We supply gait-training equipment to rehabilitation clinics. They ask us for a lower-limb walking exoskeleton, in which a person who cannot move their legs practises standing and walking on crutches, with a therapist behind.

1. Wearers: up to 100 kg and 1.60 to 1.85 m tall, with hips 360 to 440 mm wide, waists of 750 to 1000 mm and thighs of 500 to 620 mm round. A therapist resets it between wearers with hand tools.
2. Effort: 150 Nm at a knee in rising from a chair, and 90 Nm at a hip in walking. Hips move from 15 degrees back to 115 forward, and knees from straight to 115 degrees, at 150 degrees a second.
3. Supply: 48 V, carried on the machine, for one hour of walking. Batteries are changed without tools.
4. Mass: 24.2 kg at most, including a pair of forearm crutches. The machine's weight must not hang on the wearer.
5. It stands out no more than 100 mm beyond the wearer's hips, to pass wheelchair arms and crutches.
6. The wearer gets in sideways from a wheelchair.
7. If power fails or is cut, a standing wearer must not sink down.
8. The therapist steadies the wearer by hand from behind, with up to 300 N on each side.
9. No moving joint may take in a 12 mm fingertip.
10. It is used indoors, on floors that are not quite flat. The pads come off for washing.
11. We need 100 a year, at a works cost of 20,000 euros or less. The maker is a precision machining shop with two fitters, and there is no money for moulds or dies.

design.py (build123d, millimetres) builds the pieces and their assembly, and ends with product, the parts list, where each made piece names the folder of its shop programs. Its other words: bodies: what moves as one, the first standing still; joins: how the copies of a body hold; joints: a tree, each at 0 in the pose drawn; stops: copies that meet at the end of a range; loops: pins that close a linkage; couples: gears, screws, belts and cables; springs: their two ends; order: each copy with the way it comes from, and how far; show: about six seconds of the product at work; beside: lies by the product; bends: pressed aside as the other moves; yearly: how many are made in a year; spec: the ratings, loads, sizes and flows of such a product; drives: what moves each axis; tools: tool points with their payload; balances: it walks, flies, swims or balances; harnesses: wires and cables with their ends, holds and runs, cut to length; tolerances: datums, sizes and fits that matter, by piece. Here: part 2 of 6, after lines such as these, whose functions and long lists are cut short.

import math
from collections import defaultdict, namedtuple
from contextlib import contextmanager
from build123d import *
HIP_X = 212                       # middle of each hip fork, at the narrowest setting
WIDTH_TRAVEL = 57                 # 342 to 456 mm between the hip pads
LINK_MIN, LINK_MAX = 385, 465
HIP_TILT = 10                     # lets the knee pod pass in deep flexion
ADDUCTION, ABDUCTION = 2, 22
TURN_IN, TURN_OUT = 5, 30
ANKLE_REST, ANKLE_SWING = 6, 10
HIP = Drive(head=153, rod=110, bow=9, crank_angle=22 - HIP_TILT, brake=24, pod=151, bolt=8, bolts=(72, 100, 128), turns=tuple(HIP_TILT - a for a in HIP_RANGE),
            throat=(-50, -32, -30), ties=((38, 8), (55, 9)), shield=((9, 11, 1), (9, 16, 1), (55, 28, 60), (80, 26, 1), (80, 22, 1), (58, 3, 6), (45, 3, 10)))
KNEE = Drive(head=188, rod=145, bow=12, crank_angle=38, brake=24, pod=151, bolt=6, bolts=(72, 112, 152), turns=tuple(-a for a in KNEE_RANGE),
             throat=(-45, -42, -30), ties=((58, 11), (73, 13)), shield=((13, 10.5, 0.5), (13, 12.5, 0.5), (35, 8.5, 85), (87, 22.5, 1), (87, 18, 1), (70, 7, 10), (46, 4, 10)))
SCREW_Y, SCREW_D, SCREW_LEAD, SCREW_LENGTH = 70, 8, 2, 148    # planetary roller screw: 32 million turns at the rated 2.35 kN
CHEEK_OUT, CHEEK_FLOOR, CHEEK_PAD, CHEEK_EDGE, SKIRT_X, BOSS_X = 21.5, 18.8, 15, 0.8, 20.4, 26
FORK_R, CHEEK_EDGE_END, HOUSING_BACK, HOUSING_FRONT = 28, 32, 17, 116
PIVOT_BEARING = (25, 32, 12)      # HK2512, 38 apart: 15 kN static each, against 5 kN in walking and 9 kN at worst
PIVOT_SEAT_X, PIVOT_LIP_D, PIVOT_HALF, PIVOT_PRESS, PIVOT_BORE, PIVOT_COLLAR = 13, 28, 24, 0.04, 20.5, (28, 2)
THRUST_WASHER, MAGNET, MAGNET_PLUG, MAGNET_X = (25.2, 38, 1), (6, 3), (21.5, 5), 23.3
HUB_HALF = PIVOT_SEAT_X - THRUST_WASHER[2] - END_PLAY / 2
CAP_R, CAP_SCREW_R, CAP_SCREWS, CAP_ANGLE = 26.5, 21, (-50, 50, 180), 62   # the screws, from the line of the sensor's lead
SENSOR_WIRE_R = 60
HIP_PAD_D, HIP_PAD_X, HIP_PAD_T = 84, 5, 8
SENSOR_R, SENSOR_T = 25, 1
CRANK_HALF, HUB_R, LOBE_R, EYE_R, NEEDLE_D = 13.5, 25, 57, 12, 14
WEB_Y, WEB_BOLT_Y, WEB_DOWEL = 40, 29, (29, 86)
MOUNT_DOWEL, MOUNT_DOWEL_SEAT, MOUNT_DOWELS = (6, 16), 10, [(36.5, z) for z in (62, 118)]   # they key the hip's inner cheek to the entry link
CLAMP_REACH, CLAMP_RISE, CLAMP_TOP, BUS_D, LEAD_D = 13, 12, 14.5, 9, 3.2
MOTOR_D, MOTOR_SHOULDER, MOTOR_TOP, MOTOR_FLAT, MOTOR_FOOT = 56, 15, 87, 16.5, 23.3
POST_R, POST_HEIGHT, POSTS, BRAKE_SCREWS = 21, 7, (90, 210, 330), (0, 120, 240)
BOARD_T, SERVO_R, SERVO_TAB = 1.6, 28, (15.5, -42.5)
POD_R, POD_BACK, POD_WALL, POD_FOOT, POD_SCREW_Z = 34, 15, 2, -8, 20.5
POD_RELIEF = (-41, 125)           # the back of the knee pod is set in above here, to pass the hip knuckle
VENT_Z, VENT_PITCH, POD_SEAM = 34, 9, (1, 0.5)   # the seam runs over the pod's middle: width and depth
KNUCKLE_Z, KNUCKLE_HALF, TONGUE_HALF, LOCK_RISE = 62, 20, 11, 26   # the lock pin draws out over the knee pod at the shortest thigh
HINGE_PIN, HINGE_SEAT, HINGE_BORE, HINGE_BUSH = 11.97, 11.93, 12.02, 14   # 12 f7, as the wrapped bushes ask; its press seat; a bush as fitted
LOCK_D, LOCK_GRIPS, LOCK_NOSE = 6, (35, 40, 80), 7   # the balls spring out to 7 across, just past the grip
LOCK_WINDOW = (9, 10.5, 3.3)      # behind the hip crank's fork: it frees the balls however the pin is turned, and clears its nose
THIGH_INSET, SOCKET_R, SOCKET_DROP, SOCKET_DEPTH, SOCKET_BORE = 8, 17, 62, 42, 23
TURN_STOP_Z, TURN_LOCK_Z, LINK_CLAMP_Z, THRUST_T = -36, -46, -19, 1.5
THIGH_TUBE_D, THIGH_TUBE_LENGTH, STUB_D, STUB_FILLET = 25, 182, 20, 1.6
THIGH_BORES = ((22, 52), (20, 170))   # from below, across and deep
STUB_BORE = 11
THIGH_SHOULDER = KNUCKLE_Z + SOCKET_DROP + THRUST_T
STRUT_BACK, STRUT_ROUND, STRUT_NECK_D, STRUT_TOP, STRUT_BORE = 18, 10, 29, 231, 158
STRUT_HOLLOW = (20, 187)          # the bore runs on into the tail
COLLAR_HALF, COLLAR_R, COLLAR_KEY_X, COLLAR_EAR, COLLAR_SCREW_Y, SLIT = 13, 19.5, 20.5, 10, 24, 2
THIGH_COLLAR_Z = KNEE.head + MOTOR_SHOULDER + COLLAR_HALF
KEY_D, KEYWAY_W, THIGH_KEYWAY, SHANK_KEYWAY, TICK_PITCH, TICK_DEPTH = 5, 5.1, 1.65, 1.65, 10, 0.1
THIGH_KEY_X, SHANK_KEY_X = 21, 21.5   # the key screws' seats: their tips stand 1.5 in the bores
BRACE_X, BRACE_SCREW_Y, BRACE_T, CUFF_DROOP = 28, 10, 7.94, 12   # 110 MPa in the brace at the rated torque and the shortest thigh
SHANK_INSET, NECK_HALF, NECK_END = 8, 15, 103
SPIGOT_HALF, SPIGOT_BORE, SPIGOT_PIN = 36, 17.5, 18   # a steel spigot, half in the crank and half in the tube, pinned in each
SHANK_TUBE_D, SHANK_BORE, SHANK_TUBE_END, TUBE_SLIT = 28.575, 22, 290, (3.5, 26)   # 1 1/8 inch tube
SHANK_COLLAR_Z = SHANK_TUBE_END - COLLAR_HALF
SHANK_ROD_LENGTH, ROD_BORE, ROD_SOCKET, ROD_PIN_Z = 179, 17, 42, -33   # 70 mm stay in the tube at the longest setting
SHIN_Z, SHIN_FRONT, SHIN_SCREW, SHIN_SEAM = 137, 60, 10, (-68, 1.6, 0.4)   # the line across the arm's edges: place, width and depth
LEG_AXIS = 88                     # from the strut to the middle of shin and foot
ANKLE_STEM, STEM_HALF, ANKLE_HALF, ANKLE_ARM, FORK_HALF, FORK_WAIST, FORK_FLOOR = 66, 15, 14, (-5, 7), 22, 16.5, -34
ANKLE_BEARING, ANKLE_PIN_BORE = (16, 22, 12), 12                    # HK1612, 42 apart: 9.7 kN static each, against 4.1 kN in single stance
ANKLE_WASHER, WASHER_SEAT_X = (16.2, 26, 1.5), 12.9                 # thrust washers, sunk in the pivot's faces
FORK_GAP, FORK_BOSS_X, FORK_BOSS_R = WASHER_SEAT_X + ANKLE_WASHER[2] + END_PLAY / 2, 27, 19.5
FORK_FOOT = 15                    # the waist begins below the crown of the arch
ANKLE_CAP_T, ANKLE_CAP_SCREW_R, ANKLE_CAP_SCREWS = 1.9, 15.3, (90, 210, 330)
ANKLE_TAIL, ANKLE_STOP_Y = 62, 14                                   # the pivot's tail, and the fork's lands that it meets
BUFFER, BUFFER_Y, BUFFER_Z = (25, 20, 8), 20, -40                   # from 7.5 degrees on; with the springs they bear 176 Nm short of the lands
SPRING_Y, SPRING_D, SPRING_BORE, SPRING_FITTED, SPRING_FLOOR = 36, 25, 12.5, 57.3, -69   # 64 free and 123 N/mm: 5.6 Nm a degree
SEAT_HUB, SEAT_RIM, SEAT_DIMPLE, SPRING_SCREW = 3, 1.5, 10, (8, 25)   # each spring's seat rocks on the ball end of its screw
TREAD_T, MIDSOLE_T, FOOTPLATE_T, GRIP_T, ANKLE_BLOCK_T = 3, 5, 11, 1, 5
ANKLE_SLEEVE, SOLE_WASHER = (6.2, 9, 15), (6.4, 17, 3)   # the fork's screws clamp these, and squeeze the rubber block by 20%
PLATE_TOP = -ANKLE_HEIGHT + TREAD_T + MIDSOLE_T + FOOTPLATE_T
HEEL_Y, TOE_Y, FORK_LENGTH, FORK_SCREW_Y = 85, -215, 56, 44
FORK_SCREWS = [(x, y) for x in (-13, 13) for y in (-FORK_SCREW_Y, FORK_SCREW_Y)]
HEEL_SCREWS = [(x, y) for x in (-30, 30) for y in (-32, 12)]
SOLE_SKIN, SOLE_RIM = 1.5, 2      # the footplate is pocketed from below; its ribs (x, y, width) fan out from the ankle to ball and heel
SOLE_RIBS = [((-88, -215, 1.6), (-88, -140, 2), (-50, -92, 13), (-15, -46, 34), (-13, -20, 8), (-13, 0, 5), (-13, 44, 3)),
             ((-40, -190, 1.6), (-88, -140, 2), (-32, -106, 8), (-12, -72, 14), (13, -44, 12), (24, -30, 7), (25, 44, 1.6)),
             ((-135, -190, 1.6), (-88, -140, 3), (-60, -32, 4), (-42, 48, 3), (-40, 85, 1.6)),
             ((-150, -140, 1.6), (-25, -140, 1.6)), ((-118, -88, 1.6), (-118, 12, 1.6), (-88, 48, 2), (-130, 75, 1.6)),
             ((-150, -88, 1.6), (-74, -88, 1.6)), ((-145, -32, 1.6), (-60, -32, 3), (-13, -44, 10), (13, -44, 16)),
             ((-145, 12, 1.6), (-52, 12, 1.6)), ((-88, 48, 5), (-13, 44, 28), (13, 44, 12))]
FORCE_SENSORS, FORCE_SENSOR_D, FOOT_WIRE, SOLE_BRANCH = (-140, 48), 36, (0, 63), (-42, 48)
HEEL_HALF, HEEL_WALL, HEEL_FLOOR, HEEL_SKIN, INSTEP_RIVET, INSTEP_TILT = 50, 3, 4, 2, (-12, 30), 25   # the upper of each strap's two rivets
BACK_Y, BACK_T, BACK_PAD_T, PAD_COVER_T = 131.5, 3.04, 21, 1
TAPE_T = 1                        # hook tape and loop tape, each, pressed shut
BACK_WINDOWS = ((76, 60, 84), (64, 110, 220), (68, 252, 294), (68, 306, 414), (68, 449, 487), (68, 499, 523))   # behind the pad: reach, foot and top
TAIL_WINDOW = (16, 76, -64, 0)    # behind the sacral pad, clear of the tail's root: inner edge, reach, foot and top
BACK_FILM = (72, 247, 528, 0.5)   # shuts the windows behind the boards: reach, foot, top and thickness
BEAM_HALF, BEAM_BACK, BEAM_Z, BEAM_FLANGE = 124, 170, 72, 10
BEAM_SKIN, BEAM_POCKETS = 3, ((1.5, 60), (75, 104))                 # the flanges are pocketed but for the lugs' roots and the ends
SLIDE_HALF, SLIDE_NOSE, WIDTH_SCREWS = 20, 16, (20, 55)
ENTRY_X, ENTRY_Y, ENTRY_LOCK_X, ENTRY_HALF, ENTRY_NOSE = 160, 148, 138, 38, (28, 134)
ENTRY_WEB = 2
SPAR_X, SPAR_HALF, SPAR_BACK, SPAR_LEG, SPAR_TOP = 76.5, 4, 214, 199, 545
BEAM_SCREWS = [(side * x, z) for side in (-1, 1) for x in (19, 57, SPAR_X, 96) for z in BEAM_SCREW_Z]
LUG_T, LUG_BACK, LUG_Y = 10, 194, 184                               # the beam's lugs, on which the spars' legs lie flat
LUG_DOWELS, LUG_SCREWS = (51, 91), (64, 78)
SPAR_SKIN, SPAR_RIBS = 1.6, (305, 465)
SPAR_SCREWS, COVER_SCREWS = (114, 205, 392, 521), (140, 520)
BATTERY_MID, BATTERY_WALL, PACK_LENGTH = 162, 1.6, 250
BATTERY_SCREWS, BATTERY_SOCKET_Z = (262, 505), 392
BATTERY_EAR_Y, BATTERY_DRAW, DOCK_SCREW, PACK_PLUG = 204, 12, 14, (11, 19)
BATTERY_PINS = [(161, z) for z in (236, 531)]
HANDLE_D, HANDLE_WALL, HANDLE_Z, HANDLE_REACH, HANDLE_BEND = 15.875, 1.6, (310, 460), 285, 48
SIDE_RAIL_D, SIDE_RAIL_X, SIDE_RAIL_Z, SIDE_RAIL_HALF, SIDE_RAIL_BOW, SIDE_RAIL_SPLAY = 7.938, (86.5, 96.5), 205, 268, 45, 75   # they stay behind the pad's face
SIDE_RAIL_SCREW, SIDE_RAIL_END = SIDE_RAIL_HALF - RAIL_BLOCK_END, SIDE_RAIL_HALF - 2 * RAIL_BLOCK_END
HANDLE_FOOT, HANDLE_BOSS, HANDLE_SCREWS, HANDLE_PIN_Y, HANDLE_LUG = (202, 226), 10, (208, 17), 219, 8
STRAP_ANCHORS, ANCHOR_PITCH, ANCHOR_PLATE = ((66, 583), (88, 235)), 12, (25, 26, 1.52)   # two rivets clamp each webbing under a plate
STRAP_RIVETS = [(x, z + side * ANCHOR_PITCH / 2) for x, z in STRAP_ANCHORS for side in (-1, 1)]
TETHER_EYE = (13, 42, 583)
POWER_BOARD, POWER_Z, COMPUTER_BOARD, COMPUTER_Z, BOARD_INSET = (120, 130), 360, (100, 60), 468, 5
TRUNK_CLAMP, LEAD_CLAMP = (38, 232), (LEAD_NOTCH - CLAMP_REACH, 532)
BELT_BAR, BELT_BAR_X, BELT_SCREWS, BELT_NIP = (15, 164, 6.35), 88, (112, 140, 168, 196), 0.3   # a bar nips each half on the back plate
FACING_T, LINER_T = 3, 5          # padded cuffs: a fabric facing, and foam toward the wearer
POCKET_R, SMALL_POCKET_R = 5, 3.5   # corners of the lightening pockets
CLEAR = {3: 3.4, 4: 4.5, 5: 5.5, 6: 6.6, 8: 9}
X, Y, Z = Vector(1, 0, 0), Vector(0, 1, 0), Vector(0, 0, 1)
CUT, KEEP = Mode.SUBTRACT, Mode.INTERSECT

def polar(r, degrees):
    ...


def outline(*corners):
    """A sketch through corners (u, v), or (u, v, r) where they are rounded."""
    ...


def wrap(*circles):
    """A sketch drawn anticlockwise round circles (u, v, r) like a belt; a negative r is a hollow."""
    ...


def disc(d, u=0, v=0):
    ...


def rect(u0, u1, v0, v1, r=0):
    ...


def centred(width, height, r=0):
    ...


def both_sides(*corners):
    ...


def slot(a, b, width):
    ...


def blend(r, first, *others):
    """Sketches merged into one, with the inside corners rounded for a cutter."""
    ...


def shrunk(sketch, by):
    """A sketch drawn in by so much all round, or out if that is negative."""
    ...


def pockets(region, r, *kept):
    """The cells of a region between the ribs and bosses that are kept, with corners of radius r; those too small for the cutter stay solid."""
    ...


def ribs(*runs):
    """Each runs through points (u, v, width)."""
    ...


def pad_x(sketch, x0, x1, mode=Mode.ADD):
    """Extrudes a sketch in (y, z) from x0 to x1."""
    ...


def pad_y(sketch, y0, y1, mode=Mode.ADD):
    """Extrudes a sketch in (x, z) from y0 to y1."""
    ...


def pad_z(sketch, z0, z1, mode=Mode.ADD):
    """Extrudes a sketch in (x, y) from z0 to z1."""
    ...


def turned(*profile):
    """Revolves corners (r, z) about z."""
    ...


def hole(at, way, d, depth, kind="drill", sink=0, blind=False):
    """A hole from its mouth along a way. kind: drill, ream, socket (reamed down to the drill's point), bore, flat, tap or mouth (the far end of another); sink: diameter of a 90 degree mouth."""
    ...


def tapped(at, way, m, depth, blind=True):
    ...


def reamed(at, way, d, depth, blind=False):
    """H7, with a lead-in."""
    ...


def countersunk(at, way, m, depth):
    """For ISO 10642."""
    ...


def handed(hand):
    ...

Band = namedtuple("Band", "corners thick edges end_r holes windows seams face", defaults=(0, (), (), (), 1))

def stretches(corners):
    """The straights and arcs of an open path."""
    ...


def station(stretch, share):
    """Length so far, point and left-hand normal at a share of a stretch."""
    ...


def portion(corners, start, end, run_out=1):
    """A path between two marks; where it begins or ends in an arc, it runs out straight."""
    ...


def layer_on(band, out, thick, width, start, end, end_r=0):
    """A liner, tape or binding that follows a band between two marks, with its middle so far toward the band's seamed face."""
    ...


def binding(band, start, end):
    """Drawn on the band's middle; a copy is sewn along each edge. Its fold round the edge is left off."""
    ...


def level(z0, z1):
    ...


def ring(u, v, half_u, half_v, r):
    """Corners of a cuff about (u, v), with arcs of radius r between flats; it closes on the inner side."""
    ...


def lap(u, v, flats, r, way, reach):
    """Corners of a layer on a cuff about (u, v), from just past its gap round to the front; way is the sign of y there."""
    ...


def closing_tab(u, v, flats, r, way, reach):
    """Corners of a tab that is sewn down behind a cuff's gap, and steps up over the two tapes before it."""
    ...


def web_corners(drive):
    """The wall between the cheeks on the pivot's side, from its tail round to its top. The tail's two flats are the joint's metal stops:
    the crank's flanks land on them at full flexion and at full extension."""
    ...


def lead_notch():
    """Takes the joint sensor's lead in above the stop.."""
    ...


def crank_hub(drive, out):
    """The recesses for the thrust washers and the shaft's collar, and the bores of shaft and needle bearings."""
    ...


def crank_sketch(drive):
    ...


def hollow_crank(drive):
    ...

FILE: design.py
def make_hip_crank(hand):
    """Its lobe closes the housing's mouth, and its fork carries the abduction pin; the two flats on the fork's end are that pin's stops."""
    heel = lambda angle: -KNUCKLE_Z - CRANK_HALF * math.tan(math.radians(45 - angle / 2))
    peak = polar(CRANK_HALF / math.cos(math.radians((ABDUCTION + ADDUCTION) / 2)), (ABDUCTION - ADDUCTION) / 2 - 90)
    lock = polar(LOCK_RISE, 90 - ADDUCTION)
    with BuildPart() as part:
        pad_x(crank_sketch(HIP), -CRANK_HALF, CRANK_HALF)
        pad_y(outline((-CRANK_HALF, heel(ADDUCTION)), (peak[0], peak[1] - KNUCKLE_Z, CRANK_HALF + 4), (CRANK_HALF, heel(ABDUCTION)),
                      (CRANK_HALF, -90), (-CRANK_HALF, -90)), -30, 30, CUT)
        pad_x(rect(-TONGUE_HALF - 0.1, TONGUE_HALF + 0.1, -100, LOCK_RISE + 10 - KNUCKLE_Z, 4), -CRANK_HALF, CRANK_HALF, CUT)
        crank_hub(HIP, 1)
        hollow_crank(HIP)
        pad_x(Pos(KNUCKLE_HALF - 0.3 + LOCK_WINDOW[0] / 2, lock[1] - KNUCKLE_Z) * centred(*LOCK_WINDOW), -CRANK_HALF, CRANK_HALF, CUT)
        reamed((0, -KNUCKLE_HALF, -KNUCKLE_Z), Y, HINGE_SEAT, 2 * KNUCKLE_HALF)
        hole((lock[0], -KNUCKLE_HALF, lock[1] - KNUCKLE_Z), Y, LOCK_D + 0.1, 2 * KNUCKLE_HALF + 3, sink=LOCK_D + 1)
        handed(hand)
    return part.part


def make_knee_crank(hand):
    """The round lobe closes the housing's mouth; the neck steps inward to the shank tube, and is bored for the spigot."""
    neck, back = SHANK_INSET + NECK_HALF, SHANK_INSET - NECK_HALF
    with BuildPart() as part:
        pad_x(crank_sketch(KNEE), -CRANK_HALF, neck)
        pad_y(outline((-CRANK_HALF, 60), (-CRANK_HALF, -66, 12), (back, -83, 12), (back, -NECK_END),
                      (neck, -NECK_END), (neck, -64, 8), (CRANK_HALF, -52, 8), (CRANK_HALF, 60)), -70, 70, KEEP)
        crank_hub(KNEE, -1)
        hollow_crank(KNEE)
        hole((SHANK_INSET, 0, -NECK_END), Z, SHANK_BORE, SPIGOT_HALF, "socket", SHANK_BORE + 0.8, True)
        reamed((SHANK_INSET, -NECK_HALF, SPIGOT_PIN - NECK_END), Y, 6, 2 * NECK_HALF)
        handed(hand)
    return part.part


def make_shank_spigot():
    """z = 0 is where crank and tube meet. It is plain there, with no shoulder or hole: walking puts 215 MPa on it and rising 300; the tempered steel endures 450."""
    r, end = SHANK_BORE / 2 - 0.02, SPIGOT_HALF
    with BuildPart() as part:
        turned((SPIGOT_BORE / 2, -end), (r - 0.8, -end), (r, 0.8 - end), (r, end - 0.8), (r - 0.8, end), (SPIGOT_BORE / 2, end))
        for z in (-SPIGOT_PIN, SPIGOT_PIN):
            hole((0, -SHANK_BORE / 2, z), Y, 5.98, SHANK_BORE, "ream")
    return part.part


def make_pivot_shaft():
    """Pressed into the crank up to its collar; the needles run on its hardened ends."""
    r, seat, end, bore = PIVOT_BEARING[0] / 2, (PIVOT_BEARING[0] + PIVOT_PRESS) / 2, PIVOT_HALF, PIVOT_BORE / 2
    collar, under, plug, floor = PIVOT_COLLAR[0] / 2, HUB_HALF - PIVOT_COLLAR[1], MAGNET_PLUG[0] / 2, MAGNET_X - MAGNET_PLUG[1]
    with BuildPart() as part:
        turned((bore, -end), (r - 0.4, -end), (r, 0.4 - end), (r, -HUB_HALF - 1), (seat, -HUB_HALF), (seat, under), (collar, under), (collar, HUB_HALF - 0.2),
               (r, HUB_HALF - 0.2), (r, end - 0.4), (r - 0.4, end), (plug + 0.3, end), (plug, end - 0.3), (plug, floor), (bore, floor))
    return part.part


def make_magnet_plug():
    """Keeps the joint sensor's magnet away from the steel of the shaft. z = 0 is its face."""
    r, depth = MAGNET_PLUG[0] / 2 - 0.06, MAGNET_PLUG[1]
    with BuildPart() as part:
        turned((0, -depth), (r - 0.4, -depth), (r, 0.4 - depth), (r, 0), (0, 0))
        hole((0, 0, 0), -Z, MAGNET[0] + 0.1, MAGNET[1], "flat")
    return part.part


def cap_holes(top):
    for a in CAP_SCREWS:
        hole((*polar(CAP_SCREW_R, a), top), -Z, CLEAR[3], top)


def make_pivot_cap():
    pilot = PIVOT_LIP_D / 2 - 0.1
    with BuildPart() as part:
        turned((0, -0.8), (pilot, -0.8), (pilot, 0), (CAP_R, 0), (CAP_R, 2), (17.5, 2), (16, 3.5), (0, 3.5))
        cap_holes(2)
    return part.part


def make_hip_pad_disc():
    with BuildPart() as part:
        turned((0, 0), (CAP_R, 0), (HIP_PAD_D / 2, 2), (HIP_PAD_D / 2, HIP_PAD_X), (15, HIP_PAD_X), (15, 2), (0, 2))
        for a in CAP_SCREWS:
            hole((*polar(CAP_SCREW_R, a), HIP_PAD_X), -Z, 6.6, HIP_PAD_X - 2, "flat")
        cap_holes(2)
    return part.part


def make_hip_pad():
    with BuildPart() as part:
        pad_z(disc(HIP_PAD_D), 0, HIP_PAD_T)
    return part.part


def make_sensor_cap():
    """Bears only on the joint sensor's board, which its three screws pass and clamp on the cheek; its nose covers the lead."""
    drop, tip, seat = CHEEK_OUT - BOSS_X + 0.4, (SENSOR_WIRE_R, 0), SENSOR_T + 2
    plan = lambda inset: wrap((0, 0, CAP_R - inset), (*tip, 8 - inset))
    with BuildPart() as part:
        loft([Pos(0, 0, z) * plan(inset) for z, inset in ((drop, 0), (seat, 0), (7, 3))], ruled=True)
        pad_z(disc(2 * CAP_R + 1) + rect(-30, 18, -30, 30), drop, 0.4, CUT)
        pad_z(disc(2 * SENSOR_R + 0.6), 0, SENSOR_T, CUT)
        pad_z(wrap((0, 0, 14), (*tip, 4)), drop, 5.6, CUT)
        for a in CAP_SCREWS:
            pad_z(slot(polar(CAP_SCREW_R, a), polar(CAP_R + 5, a), 6.6), seat, 7, CUT)
        cap_holes(seat)
    return part.part


def make_sensor_board():
    with BuildPart() as part:
        pad_z(disc(2 * SENSOR_R), 0, SENSOR_T)
        for a in CAP_SCREWS:
            hole((*polar(CAP_SCREW_R, a), SENSOR_T), -Z, 3.2, SENSOR_T)
    return part.part


def make_servo_board():
    x, y = SERVO_TAB
    with BuildPart() as part:
        pad_z(wrap((0, 0, SERVO_R), (4 - x, y + 4, 4), (x - 4, y + 4, 4)), 0, BOARD_T)
        for a in POSTS:
            hole((*polar(POST_R, a), BOARD_T), -Z, 3.2, BOARD_T)
    return part.part


def pod_body(drive, wall):
    """The pod's bellied, domed profile, swept round its oval plan."""
    top, r = drive.pod - wall, POD_R - wall
    side = [(r - 1.8, POD_FOOT), (r + 0.9, 52, 1300), (r - 1, top, 24 - wall)]
    half = outline((0, POD_FOOT), *side, (0, top))
    y, z = POD_RELIEF[0] + wall, POD_RELIEF[1] - wall / 2
    with BuildPart() as part:
        revolve(Plane.XZ * half, Axis.Z, 180)
        pad_y(both_sides(*side), -POD_BACK, 0)
        revolve(Plane.XZ.offset(POD_BACK) * half, Axis((0, -POD_BACK, 0), -Z), 180)
        if drive is KNEE:
            pad_x(outline((y - 15, z - 10), (y, z), (y, top + 1), (y - 15, top + 1)), -POD_R, POD_R, CUT)
    return part.part


def make_pod(drive):
    front, back, deck = HOUSING_FRONT - SCREW_Y + 1, HOUSING_BACK - SCREW_Y, MOTOR_SHOULDER + 0.3
    outside, core, room = pod_body(drive, 0), pod_body(drive, POD_SEAM[1]), pod_body(drive, POD_WALL)
    with BuildPart() as part:
        add(outside)
        pad_z(centred(POD_SEAM[0], 120), POD_FOOT, drive.pod, CUT)
        add(core)
        # the blocks that carry the housing's faces up the pod
        loft([Pos(0, 0, z) * rect(-w, w, 10, y, 3) for z, w, y in ((deck, 20, front), (50, 19, front), (58, 17, 30))], ruled=True)
        if drive is HIP:
            loft([Pos(0, 0, z) * rect(-w, w, y, -20, 3) for z, w, y in ((deck, 20, back - 2), (60, 19, back - 2), (68, 17, -45))], ruled=True)
            loft([Pos(0, 0, z) * rect(-6, 6, y, back, 0.8) for z, y in ((deck + 14, back - 2), (deck + 17, back - 4), (57, back - 4), (60, back - 2))], ruled=True)   # rib
            pad_z(rect(-17, 17, back, -20), deck, 58, CUT)
        pad_z(rect(-17, 17, 10, front - POD_WALL), deck, 48, CUT)
        add(room, mode=CUT)
        pad_z(centred(2 * CHEEK_OUT + 0.6, 120), POD_FOOT, deck, CUT)
        for side in (-1, 1):
            pad_x(rect(-45 if drive is HIP else -56, -23, POD_FOOT - 10, 42, 7), side * 12, side * 40, CUT)   # cable ways
            pad_x(disc(9, 0, POD_SCREW_Z), side * (MOTOR_D / 2), side * (POD_R - 1))
            hole((side * (POD_R + 1), 0, POD_SCREW_Z), X * -side, 6.4, 2.5, "flat")
            hole((side * POD_R, 0, POD_SCREW_Z), X * -side, CLEAR[3], 6)
        # the vents look forward, and stop short of the block
        first, block, span = (2, 70, (-POD_BACK - POD_R - 1, 12)) if drive is HIP else (0, 60, (-POD_BACK - 3, POD_R + 1))
        heights = range(VENT_Z + first * VENT_PITCH, drive.pod - 22, VENT_PITCH)
        pad_y(Sketch([slot((side * (10 if z > block else 24), z), (side * 45, z), 3) for side in (-1, 1) for z in heights]), *span, CUT)
    return part.part


def make_cable_clamp(d):
    """A post with a slit eye, for thin leads that are threaded before their plug goes on; its screw draws the eye shut."""
    with BuildPart() as part:
        pad_y(rect(-5, 5, 0, CLAMP_TOP) + rect(0, CLAMP_REACH, CLAMP_RISE - 4, CLAMP_TOP) + disc(max(d + 5, 9), CLAMP_REACH, CLAMP_RISE), -5, 5)
        pad_y(disc(d, CLAMP_REACH, CLAMP_RISE) + rect(-6, CLAMP_REACH, CLAMP_RISE - 0.3, CLAMP_RISE + 0.3), -5, 5, CUT)
        hole((0, 0, CLAMP_TOP), -Z, CLEAR[4], CLAMP_TOP)
    return part.part


# ================================================================ thigh
def make_hip_link():
    """Hangs on the abduction pin; the thigh tube turns in its socket. x points outward."""
    window = SOCKET_R * math.sin(math.radians((TURN_IN + TURN_OUT) / 2) + math.asin(3 / SOCKET_R)) - 3.1
    deck = [(-26, KNUCKLE_HALF, 13), (-3, KNUCKLE_HALF, 10), (13, 12.5, 20), (CHEEK_OUT, 12.5, 3)]   # narrowed where the knee pod swings round
    with BuildPart() as part:
        pad_y(wrap((-12.5, -CRANK_HALF, 0), (12.5, -CRANK_HALF, 0), (0, 0, 12.5), (0, LOCK_RISE, 6), (0, 0, 12.5)), -TONGUE_HALF, TONGUE_HALF)
        pad_z(outline(*[(x, -y, r) for x, y, r in deck], *reversed(deck)), -24.5, -CRANK_HALF)
        pad_z(disc(2 * SOCKET_R, -THIGH_INSET), -SOCKET_DROP, -24.5)
        hole((-THIGH_INSET, 0, -SOCKET_DROP), Z, SOCKET_BORE, SOCKET_DEPTH, "bore", SOCKET_BORE + 0.8)
        reamed((0, -TONGUE_HALF, 0), Y, HINGE_BUSH, 2 * TONGUE_HALF)
        hole((0, -TONGUE_HALF, LOCK_RISE), Y, LOCK_D + 0.1, 2 * TONGUE_HALF, sink=LOCK_D + 1)
        hole((SOCKET_R - THIGH_INSET, 0, TURN_LOCK_Z), -X, LOCK_D + 0.1, 2 * SOCKET_R)
        pad_x(slot((-window, TURN_STOP_Z), (window, TURN_STOP_Z), 6.2), -30, -THIGH_INSET, CUT)   # limits the thigh's turn
        tapped((CHEEK_OUT, 0, LINK_CLAMP_Z), -X, 4, 8)
    return part.part


def sliding_profile(d, ticks):
    """Corners up a sliding tube's side, with a tick groove at each z."""
    r = d / 2 - 0.05
    return [c for z in sorted(ticks) for c in ((r, z - 0.25), (r - TICK_DEPTH, z - 0.25), (r - TICK_DEPTH, z + 0.25), (r, z + 0.25))]


def keyway(d, depth, z0, z1):
    """The key screw runs from z0 to z1 in it, and stops at its ends."""
    play = (KEYWAY_W - KEY_D) / 2
    pad_x(slot((0, z0 + play), (0, z1 - play), KEYWAY_W), d / 2 - depth, d, CUT)


THIGH_TICKS = [STRUT_TOP + THIGH_SHOULDER - n for n in range(LINK_MIN, LINK_MAX + 1, TICK_PITCH)]
SHANK_TICKS = [n - SHANK_TUBE_END - ANKLE_STEM for n in range(LINK_MIN, LINK_MAX + 1, TICK_PITCH)]
TURN_STOP_ANGLE = 180 - (TURN_OUT - TURN_IN) / 2


def make_thigh_tube(hand):
    """z = 0 is the shoulder under its stub. Walking puts 330 MPa on the fillet there; the tempered steel endures 450."""
    r, stub, low, top = THIGH_TUBE_D / 2 - 0.05, STUB_D / 2 - 0.025, -THIGH_TUBE_LENGTH, SOCKET_DEPTH + THRUST_T - 1
    rise = SOCKET_DROP + THRUST_T
    with BuildPart() as part:
        turned((0, low), (r - 0.6, low), (r, low + 1), *sliding_profile(THIGH_TUBE_D, THIGH_TICKS), (r, 0), (stub, 0, STUB_FILLET),
               (stub, top - 1), (stub - 1, top), (0, top))
        for d, depth in THIGH_BORES:
            hole((0, 0, low), Z, d, depth, blind=True)
        hole((0, 0, top), -Z, STUB_BORE, top - low - THIGH_BORES[1][1])
        keyway(THIGH_TUBE_D, THIGH_KEYWAY, *[THIGH_COLLAR_Z + THIGH_SHOULDER - n for n in (LINK_MAX, LINK_MIN)])
        hole((STUB_D / 2, 0, rise + TURN_LOCK_Z), -X, LOCK_D + 0.1, STUB_D)
        hole((*polar(STUB_D / 2, TURN_STOP_ANGLE), rise + TURN_STOP_Z), (*polar(-1, TURN_STOP_ANGLE), 0), 5.98, STUB_D, "ream")
        handed(hand)
    return part.part


def make_thigh_strut():
    """The knee housing's back wall, and the socket in which the thigh tube slides."""
    deck = KNEE.head + MOTOR_SHOULDER
    with BuildPart() as part:
        pad_x(outline(*web_corners(KNEE), (-STRUT_BACK, deck), (-STRUT_BACK, 66)), -CHEEK_PAD, CHEEK_PAD)
        pad_z(rect(-CHEEK_PAD, CHEEK_PAD, -STRUT_BACK, 80, STRUT_ROUND), 0, deck, KEEP)
        pad_z(disc(STRUT_NECK_D - 0.04), deck, STRUT_TOP)
        lead_notch()
        for z0, z1, r in ((WEB_DOWEL[1] - 2, KNEE.bolts[1], 6.8), (KNEE.bolts[1], KNEE.bolts[2], 7), (KNEE.bolts[2], deck, 7)):   # notches between the bolts
            pad_x(rect(HOUSING_BACK + 1, 60, z0 + 7, z1 - 7, r), -CHEEK_PAD, CHEEK_PAD, CUT)
            if z0 in KNEE.bolts:
                pad_y(rect(2 - CHEEK_PAD, CHEEK_PAD - 2, z0 + 7.5, z1 - 7.5, POCKET_R), THIGH_TUBE_D / 2 + 2, WEB_Y, CUT)
        reamed((0, 0, STRUT_TOP), -Z, THIGH_TUBE_D, STRUT_BORE, True)
        hole((0, 0, STRUT_TOP), -Z, *STRUT_HOLLOW, blind=True)
        pad_y(slot((0, STRUT_TOP - TUBE_SLIT[1] + 3), (0, STRUT_TOP + 5), TUBE_SLIT[0]), -STRUT_BACK, 0, CUT)
        hole((STRUT_NECK_D / 2, 0, THIGH_COLLAR_Z), -X, KEYWAY_W, STRUT_NECK_D)
        for z in KNEE.bolts:
            tapped((CHEEK_PAD, WEB_BOLT_Y, z), -X, KNEE.bolt, 2 * CHEEK_PAD, False)
        reamed((CHEEK_PAD, *WEB_DOWEL), -X, 3.98, 2 * CHEEK_PAD)
    return part.part


def collar(bore, *lugs, pad=(), key_x=COLLAR_KEY_X):
    """A slit ring with its pinch screw at the back and its key screw outside."""
    ears = rect(-COLLAR_EAR, COLLAR_EAR, 0, COLLAR_SCREW_Y + 7, 3)
    body = wrap((0, 0, COLLAR_R), *pad, (key_x - 3, -5, 3), (key_x - 3, 5, 3))
    pad_z(blend(5, body, ears, *lugs), -COLLAR_HALF, COLLAR_HALF)
    hole((0, 0, COLLAR_HALF), -Z, bore, 2 * COLLAR_HALF, "bore", bore + 0.8)
    pad_z(rect(-SLIT / 2, SLIT / 2, 0, 40), -COLLAR_HALF, COLLAR_HALF, CUT)
    hole((COLLAR_EAR, COLLAR_SCREW_Y, 0), -X, CLEAR[6], COLLAR_EAR - SLIT / 2, "flat")
    tapped((-SLIT / 2, COLLAR_SCREW_Y, 0), -X, 6, COLLAR_EAR + 2, False)
    tapped((key_x, 0, 0), -X, KEY_D, key_x - 13.5, False)


def make_thigh_collar():
    with BuildPart() as part:
        collar(STRUT_NECK_D, pad=[(1 - BRACE_X, 15.5, 1), (1 - BRACE_X, -15.5, 1), (0, 0, COLLAR_R)], key_x=THIGH_KEY_X)
        for y in (-BRACE_SCREW_Y, BRACE_SCREW_Y):
            tapped((-BRACE_X, y, 0), X, 6, 10)
    return part.part


def drooping(width):
    def edges(s, p):
        z = (p.X + BRACE_X + BRACE_T / 2) * math.tan(math.radians(CUFF_DROOP))
        return z - width / 2, z + width / 2
    return edges


CUFF_R, CUFF_FLATS = 75, (8, 18)   # outside the thigh brace
CUFF_X = -BRACE_X - CUFF_R - CUFF_FLATS[0]
CUFF_SCREWS = ((1, 0.2), (1, 0.6), (2, 0.4))   # stretch of the brace, and share of it
CUFF_WIDTH, CUFF_TAPE, CUFF_SPARE = 64, 50, 4
TEE_NUT = (15, 0.8, 5.5, 2.4)     # flange and barrel, each across and long; its screw draws the flange flush into the strap


def brace_corners(hand):
    x, r = -BRACE_X - BRACE_T / 2, CUFF_R - BRACE_T / 2
    back = hand * (CUFF_FLATS[1] + r)
    return [(x, -hand * CUFF_FLATS[1]), (x, back, r), (CUFF_X - CUFF_FLATS[0], back)]


def cuff_screws(hand):
    """Each screw's place on the brace's outside, and the way out."""
    marks = [station(stretches(brace_corners(hand))[k], share) for k, share in CUFF_SCREWS]
    return [(p + Z * drooping(0)(s, p)[0] - left * (hand * BRACE_T / 2), left * -hand) for s, p, left in marks]


def cuff_holes(corners, first, d):
    """The holes of those screws in a band that lies along the brace from its stretch first on."""
    length = lambda k: stretches(corners)[first + k].length if k % 2 else 2 * CUFF_FLATS[0]
    return [(first + k, share * length(k), p.Z, d) for (k, share), (p, _) in zip(CUFF_SCREWS, cuff_screws(1))]


def thigh_brace(hand):
    screw_holes = [(0, CUFF_FLATS[1] + y, 0, CLEAR[6]) for y in (-BRACE_SCREW_Y, BRACE_SCREW_Y)]
    return Band(brace_corners(hand), BRACE_T, drooping(44), 5, screw_holes + cuff_holes(brace_corners(hand), 0, CLEAR[4]))


def thigh_strap(hand):
    """A coil: from its inner end across the front, along the brace, and round again over itself, where its tail steps down on to the tapes.
    Drawn at its least girth, 455 mm; up to 690 mm the pad closes all round and the whole hook tape grips."""
    (a, b), r, pitch = CUFF_FLATS, CUFF_R - BRACE_T - FACING_T / 2, FACING_T + LINER_T + TAPE_T
    inner, outer, small, tail = CUFF_X - a - CUFF_SPARE, CUFF_X + a, r - pitch, r + FACING_T + 2 * TAPE_T
    coil = [(inner + 8, b + small), (inner - small, b + small, small), (inner - small, -b - r, small), (outer + r, -b - r, r), (outer + r, b + r, r),
            (inner - r, b + r, r), (inner - r, -b - r - pitch, r), (inner + 5, -b - r - pitch, 8), (outer - 4, -b - tail, 8), (outer + tail, -b - tail, tail), (outer + tail, 0)]
    corners = portion([(x, hand * y, *bend) for x, y, *bend in coil], 0, 17.88, 11)
    heads = [(6, b + y, -0.8, 13) for y in (-BRACE_SCREW_Y, BRACE_SCREW_Y)]
    return Band(corners, FACING_T, drooping(CUFF_WIDTH), 6, heads + cuff_holes(corners, 6, TEE_NUT[2] + 0.1), seams=(11.55, 17.1), face=-hand)


def thigh_pad(hand):
    return layer_on(thigh_strap(hand), -(FACING_T + LINER_T) / 2, LINER_T, CUFF_WIDTH + 2, 0, 12.8)


def thigh_loops(hand):
    """On the outside of the inner turn, from its end to the brace."""
    return layer_on(thigh_strap(hand), (FACING_T + TAPE_T) / 2, TAPE_T, CUFF_TAPE, 0.2, 5.96)


def thigh_hooks(hand):
    """Under the tail: 103 x 50 mm hold 515 N, against 345 N in the strap in rising."""
    return layer_on(thigh_strap(hand), -(FACING_T + TAPE_T) / 2, TAPE_T, CUFF_TAPE, 16.2, 18.6)


def thigh_binding(hand):
    return binding(thigh_strap(hand), 0.8, 18.5)


# ================================================================ shank, ankle and foot
def make_shank_tube():
    with BuildPart() as part:
        turned((0, -SHANK_TUBE_END), (SHANK_TUBE_D / 2, -SHANK_TUBE_END), (SHANK_TUBE_D / 2, -NECK_END), (0, -NECK_END))
        hole((0, 0, -NECK_END), -Z, SHANK_BORE, SHANK_TUBE_END - NECK_END, "ream")
        pad_y(slot((0, -SHANK_TUBE_END - 5), (0, TUBE_SLIT[1] - SHANK_TUBE_END + 10), TUBE_SLIT[0]), 0, SHANK_TUBE_D, CUT)
        for z in (SHIN_Z, SHANK_COLLAR_Z):
            hole((SHANK_TUBE_D / 2, 0, -z), -X, KEYWAY_W, SHANK_TUBE_D)
        hole((0, SHANK_TUBE_D / 2, -NECK_END - SPIGOT_PIN), -Y, 6, SHANK_TUBE_D, "ream")
    return part.part


def make_shank_rod():
    """Enters the ankle's socket at its full diameter; z = 0 is the socket's mouth, where 176 Nm at the ankle gives 235 MPa."""
    r, low, top = SHANK_BORE / 2 - 0.05, -ROD_SOCKET, SHANK_ROD_LENGTH
    with BuildPart() as part:
        turned((0, low), (r - 1, low), (r, low + 1), *sliding_profile(SHANK_BORE, SHANK_TICKS), (r, top - 1), (r - 0.6, top), (0, top))
        hole((0, 0, top), -Z, ROD_BORE + 2, 49, blind=True)
        for end, way in ((top, -Z), (low, Z)):
            hole((0, 0, end), way, ROD_BORE, (top - low) / 2 + 1)
        keyway(SHANK_BORE, SHANK_KEYWAY, *[n - SHANK_COLLAR_Z - ANKLE_STEM for n in (LINK_MIN, LINK_MAX)])
        hole((SHANK_BORE / 2, 0, ROD_PIN_Z), -X, 6, SHANK_BORE, "ream")
    return part.part


def make_shank_collar():
    with BuildPart() as part:
        collar(28.6, key_x=SHANK_KEY_X)
    return part.part


def make_shin_arm():
    end = -LEG_AXIS - 18
    with BuildPart() as part:
        collar(28.6, outline((end, -SHIN_FRONT), (end, -SHIN_FRONT - 11, 5), (-20, -SHIN_FRONT - 11, 50), (10, -10), (-10, -6), (-32, -SHIN_FRONT, 35)))
        for x in (-SHIN_SCREW, SHIN_SCREW):
            tapped((x - LEG_AXIS, -SHIN_FRONT - 11, 0), Y, 5, 11, False)
        x, width, depth = SHIN_SEAM
        for side in (-1, 1):
            pad_z(Pos(x, -SHIN_FRONT) * centred(width, 30), side * (COLLAR_HALF - depth), side * COLLAR_HALF, CUT)
    return part.part


SHIN_R, SHIN_FLATS = 50, (18, 8)   # outside the shin shell
SHIN_Y = SHIN_R + SHIN_FLATS[1] - SHIN_FRONT

def shin_front(r, reach):
    """Corners round the front of the shin, from side to side."""
    a, b = SHIN_FLATS[0] + r, SHIN_FLATS[1] + r
    return [(-a, reach), (-a, -b, r), (a, -b, r), (a, reach)]


def shin_holes(corners, heights):
    return [(3, share * stretches(corners)[3].length, z, 4.2) for share in SHIN_RIVETS for z in heights]


SHIN_STRAPS, SHIN_RIVETS = (-40, 40), (0.35, 0.65)   # heights; shares of the outer front bend
SHELL_PATH, SHIN_RING = shin_front(SHIN_R - 1.5, 6), ring(0, 0, *SHIN_FLATS, SHIN_R + FACING_T / 2)
SHIN_SHELL = Band(SHELL_PATH, 3, level(-68, 68), 10, [(2, SHIN_FLATS[0] + x, 0, CLEAR[5]) for x in (-SHIN_SCREW, SHIN_SCREW)] + shin_holes(SHELL_PATH, SHIN_STRAPS))
SHIN_PAD_T, SHIN_PAD_TAPES = 6, (-20, 20)
SHIN_PAD = Band(ring(0, 0, *SHIN_FLATS, SHIN_R - SHIN_SHELL.thick - 2 * TAPE_T - SHIN_PAD_T / 2), SHIN_PAD_T, level(-75, 75))
SHIN_PAD_TAPE = layer_on(SHIN_SHELL, SHIN_SHELL.thick / 2 + TAPE_T, 2 * TAPE_T, 25, 0.6, 4.4)
SHIN_STRAP = Band(SHIN_RING, FACING_T, level(-25, 25), holes=shin_holes(SHIN_RING, [0]))
SHIN_TAB = Band(closing_tab(0, 0, SHIN_FLATS, SHIN_R + FACING_T + 1.5, -1, 10), 3, level(-22, 22), 16, face=-1)
SHIN_BINDING = binding(SHIN_TAB, 0.8, 6.65)
SHIN_TAPES = [Band(lap(0, 0, SHIN_FLATS, SHIN_R + FACING_T + (layer + 0.5) * TAPE_T, -1, 0), TAPE_T, level(-19, 19)) for layer in (0, 1)]


def make_ankle_pivot():
    """Its stem leans forward by the ankle's rest angle; its arms bear on the springs, and its tail lies flat on a buffer at each end of the swing."""
    lean = lambda y, z: tuple(Vector(y, z).rotate(Axis.Z, ANKLE_REST))[:2]
    arm, (low, high), swing = SPRING_Y + 9, ANKLE_ARM, math.radians(ANKLE_SWING)
    tail = lambda z: (ANKLE_STOP_Y + z * math.sin(swing)) / math.cos(swing)
    side = [(tail(-ANKLE_TAIL), -ANKLE_TAIL, 1), (tail(low), low, 6), (arm, low, 3), (arm, high, 3)]
    root = lambda y: (y / math.cos(math.radians(ANKLE_REST)) - high * math.tan(math.radians(ANKLE_REST)), high, 6)
    stem = lambda z: (0, *polar(z, 90 + ANKLE_REST))
    with BuildPart() as part:
        pad_x(outline(*side, root(STEM_HALF), (*lean(STEM_HALF, ANKLE_STEM), 2), (*lean(-STEM_HALF, ANKLE_STEM), 2), root(-STEM_HALF),
                      *[(-y, z, r) for y, z, r in reversed(side)]), -ANKLE_HALF, ANKLE_HALF)
        for side in (-1, 1):
            pad_x(disc(ANKLE_WASHER[1] + 0.2), side * WASHER_SEAT_X, side * ANKLE_HALF, CUT)
        reamed((WASHER_SEAT_X, 0, 0), -X, ANKLE_BEARING[0] - 0.03, 2 * WASHER_SEAT_X)
        hole(stem(ANKLE_STEM), stem(-1), SHANK_BORE, ROD_SOCKET, "socket", SHANK_BORE + 0.8, True)
        reamed(Vector(stem(ANKLE_STEM + ROD_PIN_Z)) + X * ANKLE_HALF, -X, 5.98, 2 * ANKLE_HALF)
        for y in (-SPRING_Y, SPRING_Y):
            tapped((0, y, high), -Z, 8, high - low, False)
    return part.part


def make_ankle_fork():
    base, land = PLATE_TOP - FOOTPLATE_T + ANKLE_SLEEVE[2], 6 - ANKLE_TAIL
    with BuildPart() as part:
        pad_x(wrap((-FORK_LENGTH, base, 0), (FORK_LENGTH, base, 0), (SPRING_Y + 5, -38, 12), (0, 0, 20), (-SPRING_Y - 5, -38, 12)), -FORK_HALF, FORK_HALF)
        pad_x(disc(2 * FORK_BOSS_R), -FORK_BOSS_X, FORK_BOSS_X)
        pad_z(centred(2 * FORK_GAP, 120), FORK_FLOOR, 30, CUT)
        pad_x(both_sides((36, base), (36, -76, 6), (20, -74, 6), (ANKLE_STOP_Y, -ANKLE_TAIL - 3, 2), (ANKLE_STOP_Y, land), (BUFFER_Y, land, 5.7), (BUFFER_Y, -24, 5.7)),
              -FORK_HALF, FORK_HALF, CUT)
        for side in (-1, 1):
            pad_x(rect(-70, 70, base + FORK_FOOT, FORK_FLOOR - 8), side * FORK_WAIST, side * FORK_HALF, CUT)
            for a in ANKLE_CAP_SCREWS:
                tapped((side * FORK_BOSS_X, *polar(ANKLE_CAP_SCREW_R, a)), X * -side, 3, 7.5)
        reamed((FORK_BOSS_X, 0, 0), -X, ANKLE_BEARING[1] - 0.03, 2 * FORK_BOSS_X)   # R6, both ears in line
        hole((-FORK_BOSS_X, 0, 0), X, ANKLE_BEARING[1] - 0.03, 1, "mouth", ANKLE_BEARING[1] + 0.8)
        for y in (-SPRING_Y, SPRING_Y):   # spring pockets
            hole((0, y, FORK_FLOOR), -Z, SPRING_D + 2.5, FORK_FLOOR - SPRING_FLOOR, "flat")
        for y in (-FORK_SCREW_Y, FORK_SCREW_Y):   # the feet are hollow
            hole((0, y, base), Z, 13, SPRING_FLOOR - base - 7, blind=True)
        for x, y in FORK_SCREWS:
            tapped((x, y, base), Z, 6, 14)
    return part.part


def make_ankle_pin():
    """Pressed through the pivot; the needles run on its hardened ends, and the caps shut it in."""
    r, end, bore = ANKLE_BEARING[0] / 2, FORK_BOSS_X - 0.4, ANKLE_PIN_BORE / 2
    with BuildPart() as part:
        turned((bore, -end), (r - 0.5, -end), (r, 0.5 - end), (r, end - 0.5), (r - 0.5, end), (bore, end))
    return part.part


def make_ankle_cap():
    with BuildPart() as part:
        pad_z(disc(2 * FORK_BOSS_R), 0, ANKLE_CAP_T)
        for a in ANKLE_CAP_SCREWS:
            pad_z(disc(CLEAR[3], *polar(ANKLE_CAP_SCREW_R, a)), 0, ANKLE_CAP_T, CUT)
    return part.part


def make_ankle_block():
    """Lets the sole settle flat."""
    with BuildPart() as part:
        pad_z(centred(2 * FORK_HALF, 2 * FORK_LENGTH, 2) - [disc(ANKLE_SLEEVE[1] + 0.2, *p) for p in FORK_SCREWS], 0, ANKLE_BLOCK_T)
    return part.part


def make_spring_seat():
    """Rocks on the screw in its greased dimple, so that the spring stays straight as the pivot's arm swings; z = 0 bears on the spring."""
    pilot, rim, mouth = SPRING_BORE / 2 - 0.4, SPRING_D / 2 - 0.5, SEAT_DIMPLE / 2
    with BuildPart() as part:
        turned((0, -4), (pilot - 0.7, -4), (pilot, -3.3), (pilot, 0, 0.5), (rim, 0), (rim, SEAT_RIM), (mouth + 0.5, SEAT_HUB), (mouth, SEAT_HUB), (0, SEAT_HUB - mouth))
    return part.part


def make_ankle_buffer():
    with BuildPart() as part:
        pad_z(centred(*BUFFER[:2]), 0, BUFFER[2])
    return part.part


def sole_circles(inset=0):
    """The left sole from the heel along the arch, round the toe to its outer ball."""
    x = -LEG_AXIS
    return [(u, v, r - inset) for u, v, r in ((x, HEEL_Y - 53, 53), (x - 250, -15, -200), (x + 41, -128, 100), (x, TOE_Y + 48, 48), (x - 41, -128, 100))]


def sole_sketch():
    return wrap(*sole_circles(), (14, -124, -42), (14, -54, 12), (18, 64, 8))


def sole(thick):
    pad_z(sole_sketch(), 0, thick)


def sole_screws():
    return FORK_SCREWS, [(x - LEG_AXIS, y) for x, y in HEEL_SCREWS]


def make_tread():
    with BuildPart() as part:
        sole(TREAD_T)
        for p in FORK_SCREWS:   # a key reaches the fork's screws through these
            pad_z(disc(12, *p), 0, TREAD_T, CUT)
    return part.part


def make_midsole():
    """Pockets and channels for the force sensors and their leads."""
    toe, heel = [(-LEG_AXIS, y) for y in FORCE_SENSORS]
    with BuildPart() as part:
        sole(MIDSOLE_T)
        for cutout in (disc(FORCE_SENSOR_D + 1, *toe), disc(FORCE_SENSOR_D + 1, *heel), slot(toe, SOLE_BRANCH, 6), slot(heel, SOLE_BRANCH, 6),
                       slot(SOLE_BRANCH, FOOT_WIRE, 7), disc(16, *SOLE_BRANCH), *[disc(SOLE_WASHER[1] + 1, *p) for p in FORK_SCREWS]):
            pad_z(cutout, 0, MIDSOLE_T, CUT)
    return part.part


def make_footplate(hand):
    """The whole weight on the ball of the foot gives 120 MPa in the ribs of the arch, and 250 MPa at the edge of the nearest washer."""
    fork, heel = sole_screws()
    lands = [*[disc(FORCE_SENSOR_D, -LEG_AXIS, y) for y in FORCE_SENSORS], *[disc(SOLE_WASHER[1] + 6, *p) for p in fork], *[disc(10, *p) for p in heel],
             slot((FOOT_WIRE[0], FORK_SCREW_Y), (FOOT_WIRE[0], HEEL_Y), 12)]
    with BuildPart() as part:
        sole(FOOTPLATE_T)
        pad_z(pockets(shrunk(sole_sketch(), SOLE_RIM), SMALL_POCKET_R, *ribs(*SOLE_RIBS), *lands), 0, FOOTPLATE_T - SOLE_SKIN, CUT)
        hole((*FOOT_WIRE, FOOTPLATE_T), -Z, 7, FOOTPLATE_T)
        for p in fork:
            reamed((*p, 0), Z, ANKLE_SLEEVE[1] + 0.5, FOOTPLATE_T)
        for p in heel:
            tapped((*p, FOOTPLATE_T), -Z, 4, 5)   # blind, so that no thread breaks the face in tension
        handed(hand)
    return part.part


def make_foot_grip():
    with BuildPart() as part:
        pad_z(wrap(*sole_circles(2)[2:], (-LEG_AXIS + 46, -58, 4), (-LEG_AXIS - 44, -58, 4)), 0, GRIP_T)
    return part.part


def make_heel_cup():
    plan = lambda inset: outline((inset - HEEL_HALF, -52 - inset), (HEEL_HALF - inset, -52 - inset),
                                 (HEEL_HALF - inset, HEEL_Y - 3 - inset, 48 - inset), (inset - HEEL_HALF, HEEL_Y - 3 - inset, 48 - inset))
    with BuildPart() as part:
        loft([Pos(0, 0, z) * plan(inset) for z, inset in ((0, 5), (10, 0), (100, 0))], ruled=True)
        loft([Pos(0, 0, z) * plan(inset + HEEL_WALL) for z, inset in ((HEEL_FLOOR, 4), (11, 0), (100, 0))], ruled=True, mode=CUT)
        pad_x(outline((-52, 0), (90, 0), (90, 84), (58, 84, 14), (34, 56, 16), (-8, 80, 24), (-52, 52, 20)), -60, 60, KEEP)
        pad_y(wrap((0, 38, 11), (0, 88, 2)), 60, 90, CUT)   # the split lets the heel tabs spring
        pad_z(Sketch([rect(side, side * 23, y, y + 26, 2) for side in (-1, 1) for y in range(-44, 60, 28)]), 0, HEEL_FLOOR - HEEL_SKIN, CUT)   # ribbed underneath
        for x, y in HEEL_SCREWS:
            countersunk((x, y, HEEL_FLOOR), -Z, 4, HEEL_FLOOR)
        for down in (0, ANCHOR_PITCH):
            hole(Vector(-HEEL_HALF, *INSTEP_RIVET) - Vector(0, *polar(down, 90 + INSTEP_TILT)), X, 4.2, 2 * HEEL_HALF)
    return part.part


def instep(half, top, end):
    return [(half, end), (half, top, half - INSTEP_FLAT), (-half, top, half - INSTEP_FLAT), (-half, end)]


INSTEP_TOP, INSTEP_FLAT, INSTEP_END, INSTEP_GRIP = 87, 17, 22, 6   # at each end two rivets squeeze the strap under a plate
INSTEP_HOLES = [(0, INSTEP_END - down, 0, 4.2) for down in (0, ANCHOR_PITCH)]
INSTEP_STRAP = Band([*instep(HEEL_HALF + 1, INSTEP_TOP + 1, -INSTEP_END)[:2], (-INSTEP_FLAT, INSTEP_TOP + 1)], 2, level(-12.5, 12.5), 4,
                    INSTEP_HOLES + [(2, INSTEP_FLAT + side * ANCHOR_PITCH / 2, 0, 4.2) for side in (-1, 1)])
LADDER_STRAP = Band([*instep(HEEL_HALF + 1, INSTEP_TOP + 9, -INSTEP_END)[:2], (-30, INSTEP_TOP + 9)], 2, level(-11, 11), 8, INSTEP_HOLES)   # teeth left off
INSTEP_PAD = Band(instep(HEEL_HALF - HEEL_WALL - LINER_T / 2, INSTEP_TOP - HEEL_WALL - LINER_T / 2, 14), LINER_T, level(-32, 32), 18)
INSTEP_TAPE = layer_on(INSTEP_STRAP, (INSTEP_STRAP.thick + HEEL_WALL) / 2, HEEL_WALL, 25, 1.1, 1.9)


# ================================================================ pelvis and torso
def make_pelvic_beam():
    low, high = BEAM_Z - SLIDE_HALF, BEAM_Z + SLIDE_HALF
    bosses = [slot((x, BACK_Y), (x, BACK_Y + 13), 8) for x, z in BEAM_SCREWS if z > BEAM_Z]
    with BuildPart() as part:
        pad_x(rect(BACK_Y, BEAM_BACK, low - BEAM_FLANGE, high + BEAM_FLANGE), -BEAM_HALF, BEAM_HALF)
        pad_x(rect(BACK_Y, ENTRY_Y + SLIDE_NOSE + 0.1, low, high + 0.1), -BEAM_HALF, BEAM_HALF, CUT)
        for side in (-1, 1):
            pad_z(slot((side * (WIDTH_SCREWS[0] + 0.3), ENTRY_Y), (side * (WIDTH_SCREWS[1] + WIDTH_TRAVEL - 0.3), ENTRY_Y), 8.6), low - BEAM_FLANGE, low, CUT)
            pad_y(rect(side * 4, side * (BEAM_HALF - 30), low + 4, high - 4, 9), ENTRY_Y, BEAM_BACK, CUT)
            for x0, x1 in BEAM_POCKETS:
                pad_z(pockets(rect(side * x0, side * x1, BACK_Y + 2, BEAM_BACK - 2), POCKET_R, *bosses), high + BEAM_SKIN, high + BEAM_FLANGE, CUT)
                pad_z(rect(side * x0, side * x1, ENTRY_Y + 9, BEAM_BACK - 2, SMALL_POCKET_R), low - BEAM_FLANGE, low - BEAM_SKIN, CUT)
            face = side * (SPAR_X - SPAR_HALF)
            pad_y(rect(face - side * LUG_T, face, low - BEAM_FLANGE, high + BEAM_FLANGE), BEAM_BACK, LUG_BACK)
            for z in LUG_DOWELS:
                reamed((face, LUG_Y, z), X * -side, 7.98, LUG_T)
            for z in LUG_SCREWS:
                tapped((face, LUG_Y, z), X * -side, 6, LUG_T, False)
        for x, z in BEAM_SCREWS:
            tapped((x, BACK_Y, z), Y, 4, 12)
    return part.part


def make_width_slide():
    """The square corner of its nose stops the entry hinge shut, its back face stops it open. z = 0 is its middle."""
    front, back, nose = ENTRY_Y - SLIDE_NOSE, ENTRY_Y + SLIDE_NOSE, ENTRY_X + SLIDE_NOSE
    with BuildPart() as part:
        pad_z(outline((2, front, 2), (nose, front, 1), (nose, back, SLIDE_NOSE + 0.5), (2, back, 2)), -SLIDE_HALF, SLIDE_HALF)
        for x0, x1, wall in ((-20, WIDTH_SCREWS[0] - 6.5, 3), (WIDTH_SCREWS[0] + 6.5, WIDTH_SCREWS[1] - 8, 3), (WIDTH_SCREWS[1] + 8, ENTRY_LOCK_X - 8, 5)):
            pad_z(rect(x0, x1, front + wall, back - wall, 7), -SLIDE_HALF, SLIDE_HALF, CUT)
        for x in (WIDTH_SCREWS[0], sum(WIDTH_SCREWS) / 2):   # along the neutral axis, where it stays in the beam
            hole((x, front, 0), Y, 12, back - front)
        reamed((ENTRY_X, ENTRY_Y, SLIDE_HALF), -Z, HINGE_BUSH, 2 * SLIDE_HALF)
        hole((ENTRY_LOCK_X, ENTRY_Y, SLIDE_HALF), -Z, LOCK_D + 0.1, 2 * SLIDE_HALF, sink=LOCK_D + 1)
        for x in WIDTH_SCREWS:
            tapped((x, ENTRY_Y, SLIDE_HALF), -Z, 8, 2 * SLIDE_HALF, False)
    return part.part


def hip_bolts():
    """(y, z) of the three bolts between entry link and hip drive."""
    return [tuple(Vector(WEB_BOLT_Y, z).rotate(Axis.Z, -HIP_TILT))[:2] for z in HIP.bolts]


def hip_dowels():
    """(y, z) of the two dowels beside them."""
    return [tuple(Vector(p).rotate(Axis.Z, -HIP_TILT))[:2] for p in MOUNT_DOWELS]


def make_entry_link(hand):
    inner, outer, back = ENTRY_X + SLIDE_NOSE, HIP_X - CHEEK_OUT, ENTRY_Y + SLIDE_NOSE
    low, high, (front, top) = BEAM_Z - ENTRY_HALF, BEAM_Z + ENTRY_HALF, ENTRY_NOSE
    with BuildPart() as part:
        pad_z(wrap((inner, front, 0), (outer, front, 0), (outer, back, 0), (ENTRY_X, ENTRY_Y, SLIDE_NOSE), (ENTRY_LOCK_X, ENTRY_Y, 9), (inner - 10, 116, -10)), low, top)
        pad_x(outline((front, 54, 12), (90, low, 40), (back, low), (back, high), (82, high, 14), (60, top, 12), (front + 14, top, 12)), 100, outer, KEEP)
        pad_z(rect(100, inner, 100, back), BEAM_Z - SLIDE_HALF - 0.1, BEAM_Z + SLIDE_HALF + 0.1, CUT)
        pad_x(outline((56, 54, 7), (92, low + 8, 30), (back - 26, low + 8, 7), (back - 26, high - 8, 7), (64, high - 8, 7)), inner + ENTRY_WEB, outer, CUT)   # pocket
        reamed((ENTRY_X, ENTRY_Y, high), -Z, HINGE_SEAT, 2 * ENTRY_HALF)
        for z, way in ((high, -Z), (low, Z)):
            hole((ENTRY_LOCK_X, ENTRY_Y, z), way, LOCK_D + 0.1, ENTRY_HALF - SLIDE_HALF, sink=LOCK_D + 1)
        for y, z in hip_bolts():
            hole((inner, y, z), X, 14, 8.5, "flat")
            hole((inner + 8.5, y, z), X, CLEAR[8], outer - inner - 8.5)
        for y, z in hip_dowels():
            reamed((outer, y, z), -X, MOUNT_DOWEL[0] - 0.02, MOUNT_DOWEL_SEAT, True)   # the dowel is pressed in until it stops
        handed(hand)
    return part.part


def board_holes(size):
    return [(x * (size[0] / 2 - BOARD_INSET), y * (size[1] / 2 - BOARD_INSET)) for x in (-1, 1) for y in (-1, 1)]


def standoffs():
    return [(x, z + y) for size, z in ((POWER_BOARD, POWER_Z), (COMPUTER_BOARD, COMPUTER_Z)) for x, y in board_holes(size)]


def make_back_plate():
    """Drawn flat: y is the height, and z = 0 is its back. The ears take the ceiling tether; the tail below the beam backs the sacral pad."""
    with BuildPart() as part:
        pad_z(both_sides((103, -74, 12), (103, 500, 60), (92, 598, 14), (30, 598, 10), (20, 572, 8)), 0, BACK_T)
        for side in (-1, 1):
            for x, z0, z1 in BACK_WINDOWS:
                pad_z(rect(side * 4, side * x, z0, z1, 10), 0, BACK_T, CUT)
            pad_z(rect(side * TAIL_WINDOW[0], side * TAIL_WINDOW[1], *TAIL_WINDOW[2:], 10), 0, BACK_T, CUT)
            pad_z(disc(TETHER_EYE[0], side * TETHER_EYE[1], TETHER_EYE[2]), 0, BACK_T, CUT)
            for x, z in STRAP_RIVETS:
                pad_z(disc(4.2, side * x, z), 0, BACK_T, CUT)
            for z in BELT_SCREWS:
                pad_z(disc(CLEAR[4], side * BELT_BAR_X, z), 0, BACK_T, CUT)
            for z in (-SIDE_RAIL_SCREW, SIDE_RAIL_SCREW):
                pad_z(Sketch([disc(CLEAR[4], side * x, SIDE_RAIL_Z + z) for x in SIDE_RAIL_X]), 0, BACK_T, CUT)
            for z in SPAR_SCREWS:
                countersunk((side * SPAR_X, z, BACK_T), -Z, 4, BACK_T)
            countersunk((side * TRUNK_CLAMP[0], TRUNK_CLAMP[1], BACK_T), -Z, 4, BACK_T)
        countersunk((*LEAD_CLAMP, BACK_T), -Z, 4, BACK_T)
        for x, z in BEAM_SCREWS:
            countersunk((x, z, BACK_T), -Z, 4, BACK_T)
        for x, z in standoffs():
            hole((x, z, BACK_T), -Z, 4.2, BACK_T)
    return part.part


def make_back_film():
    reach, foot, top, thick = BACK_FILM
    with BuildPart() as part:
        pad_z(rect(-reach, reach, foot, top, 4), 0, thick)
    return part.part


def spar_pockets():
    """In the face toward the boards, between ribs that carry the battery's pins and dock."""
    rib = lambda z, width: rect(BACK_Y, SPAR_BACK, z - width / 2, z + width / 2)
    from_back = [(BATTERY_EAR_Y, z) for z in BATTERY_SCREWS] + [(HANDLE_SCREWS[0], z + side * HANDLE_SCREWS[1]) for z in HANDLE_Z for side in (-1, 1)]
    return pockets(rect(BACK_Y + 3, SPAR_BACK - 4, 180, SPAR_TOP - 3, 7), POCKET_R, *[rib(z, 3) for z in SPAR_RIBS], *[rib(z, 13) for _, z in BATTERY_PINS],
                   rib(BATTERY_SOCKET_Z, 3), Pos(BATTERY_MID, BATTERY_SOCKET_Z) * centred(18, 2 * DOCK_SCREW + 9, 4),
                   *[slot(p, (SPAR_BACK, p[1]), 12) for p in from_back], *[slot((BACK_Y, z), (BACK_Y + 13, z), 8) for z in SPAR_SCREWS],
                   *[slot((SPAR_BACK - 9, z), (SPAR_BACK, z), 8) for z in COVER_SCREWS])
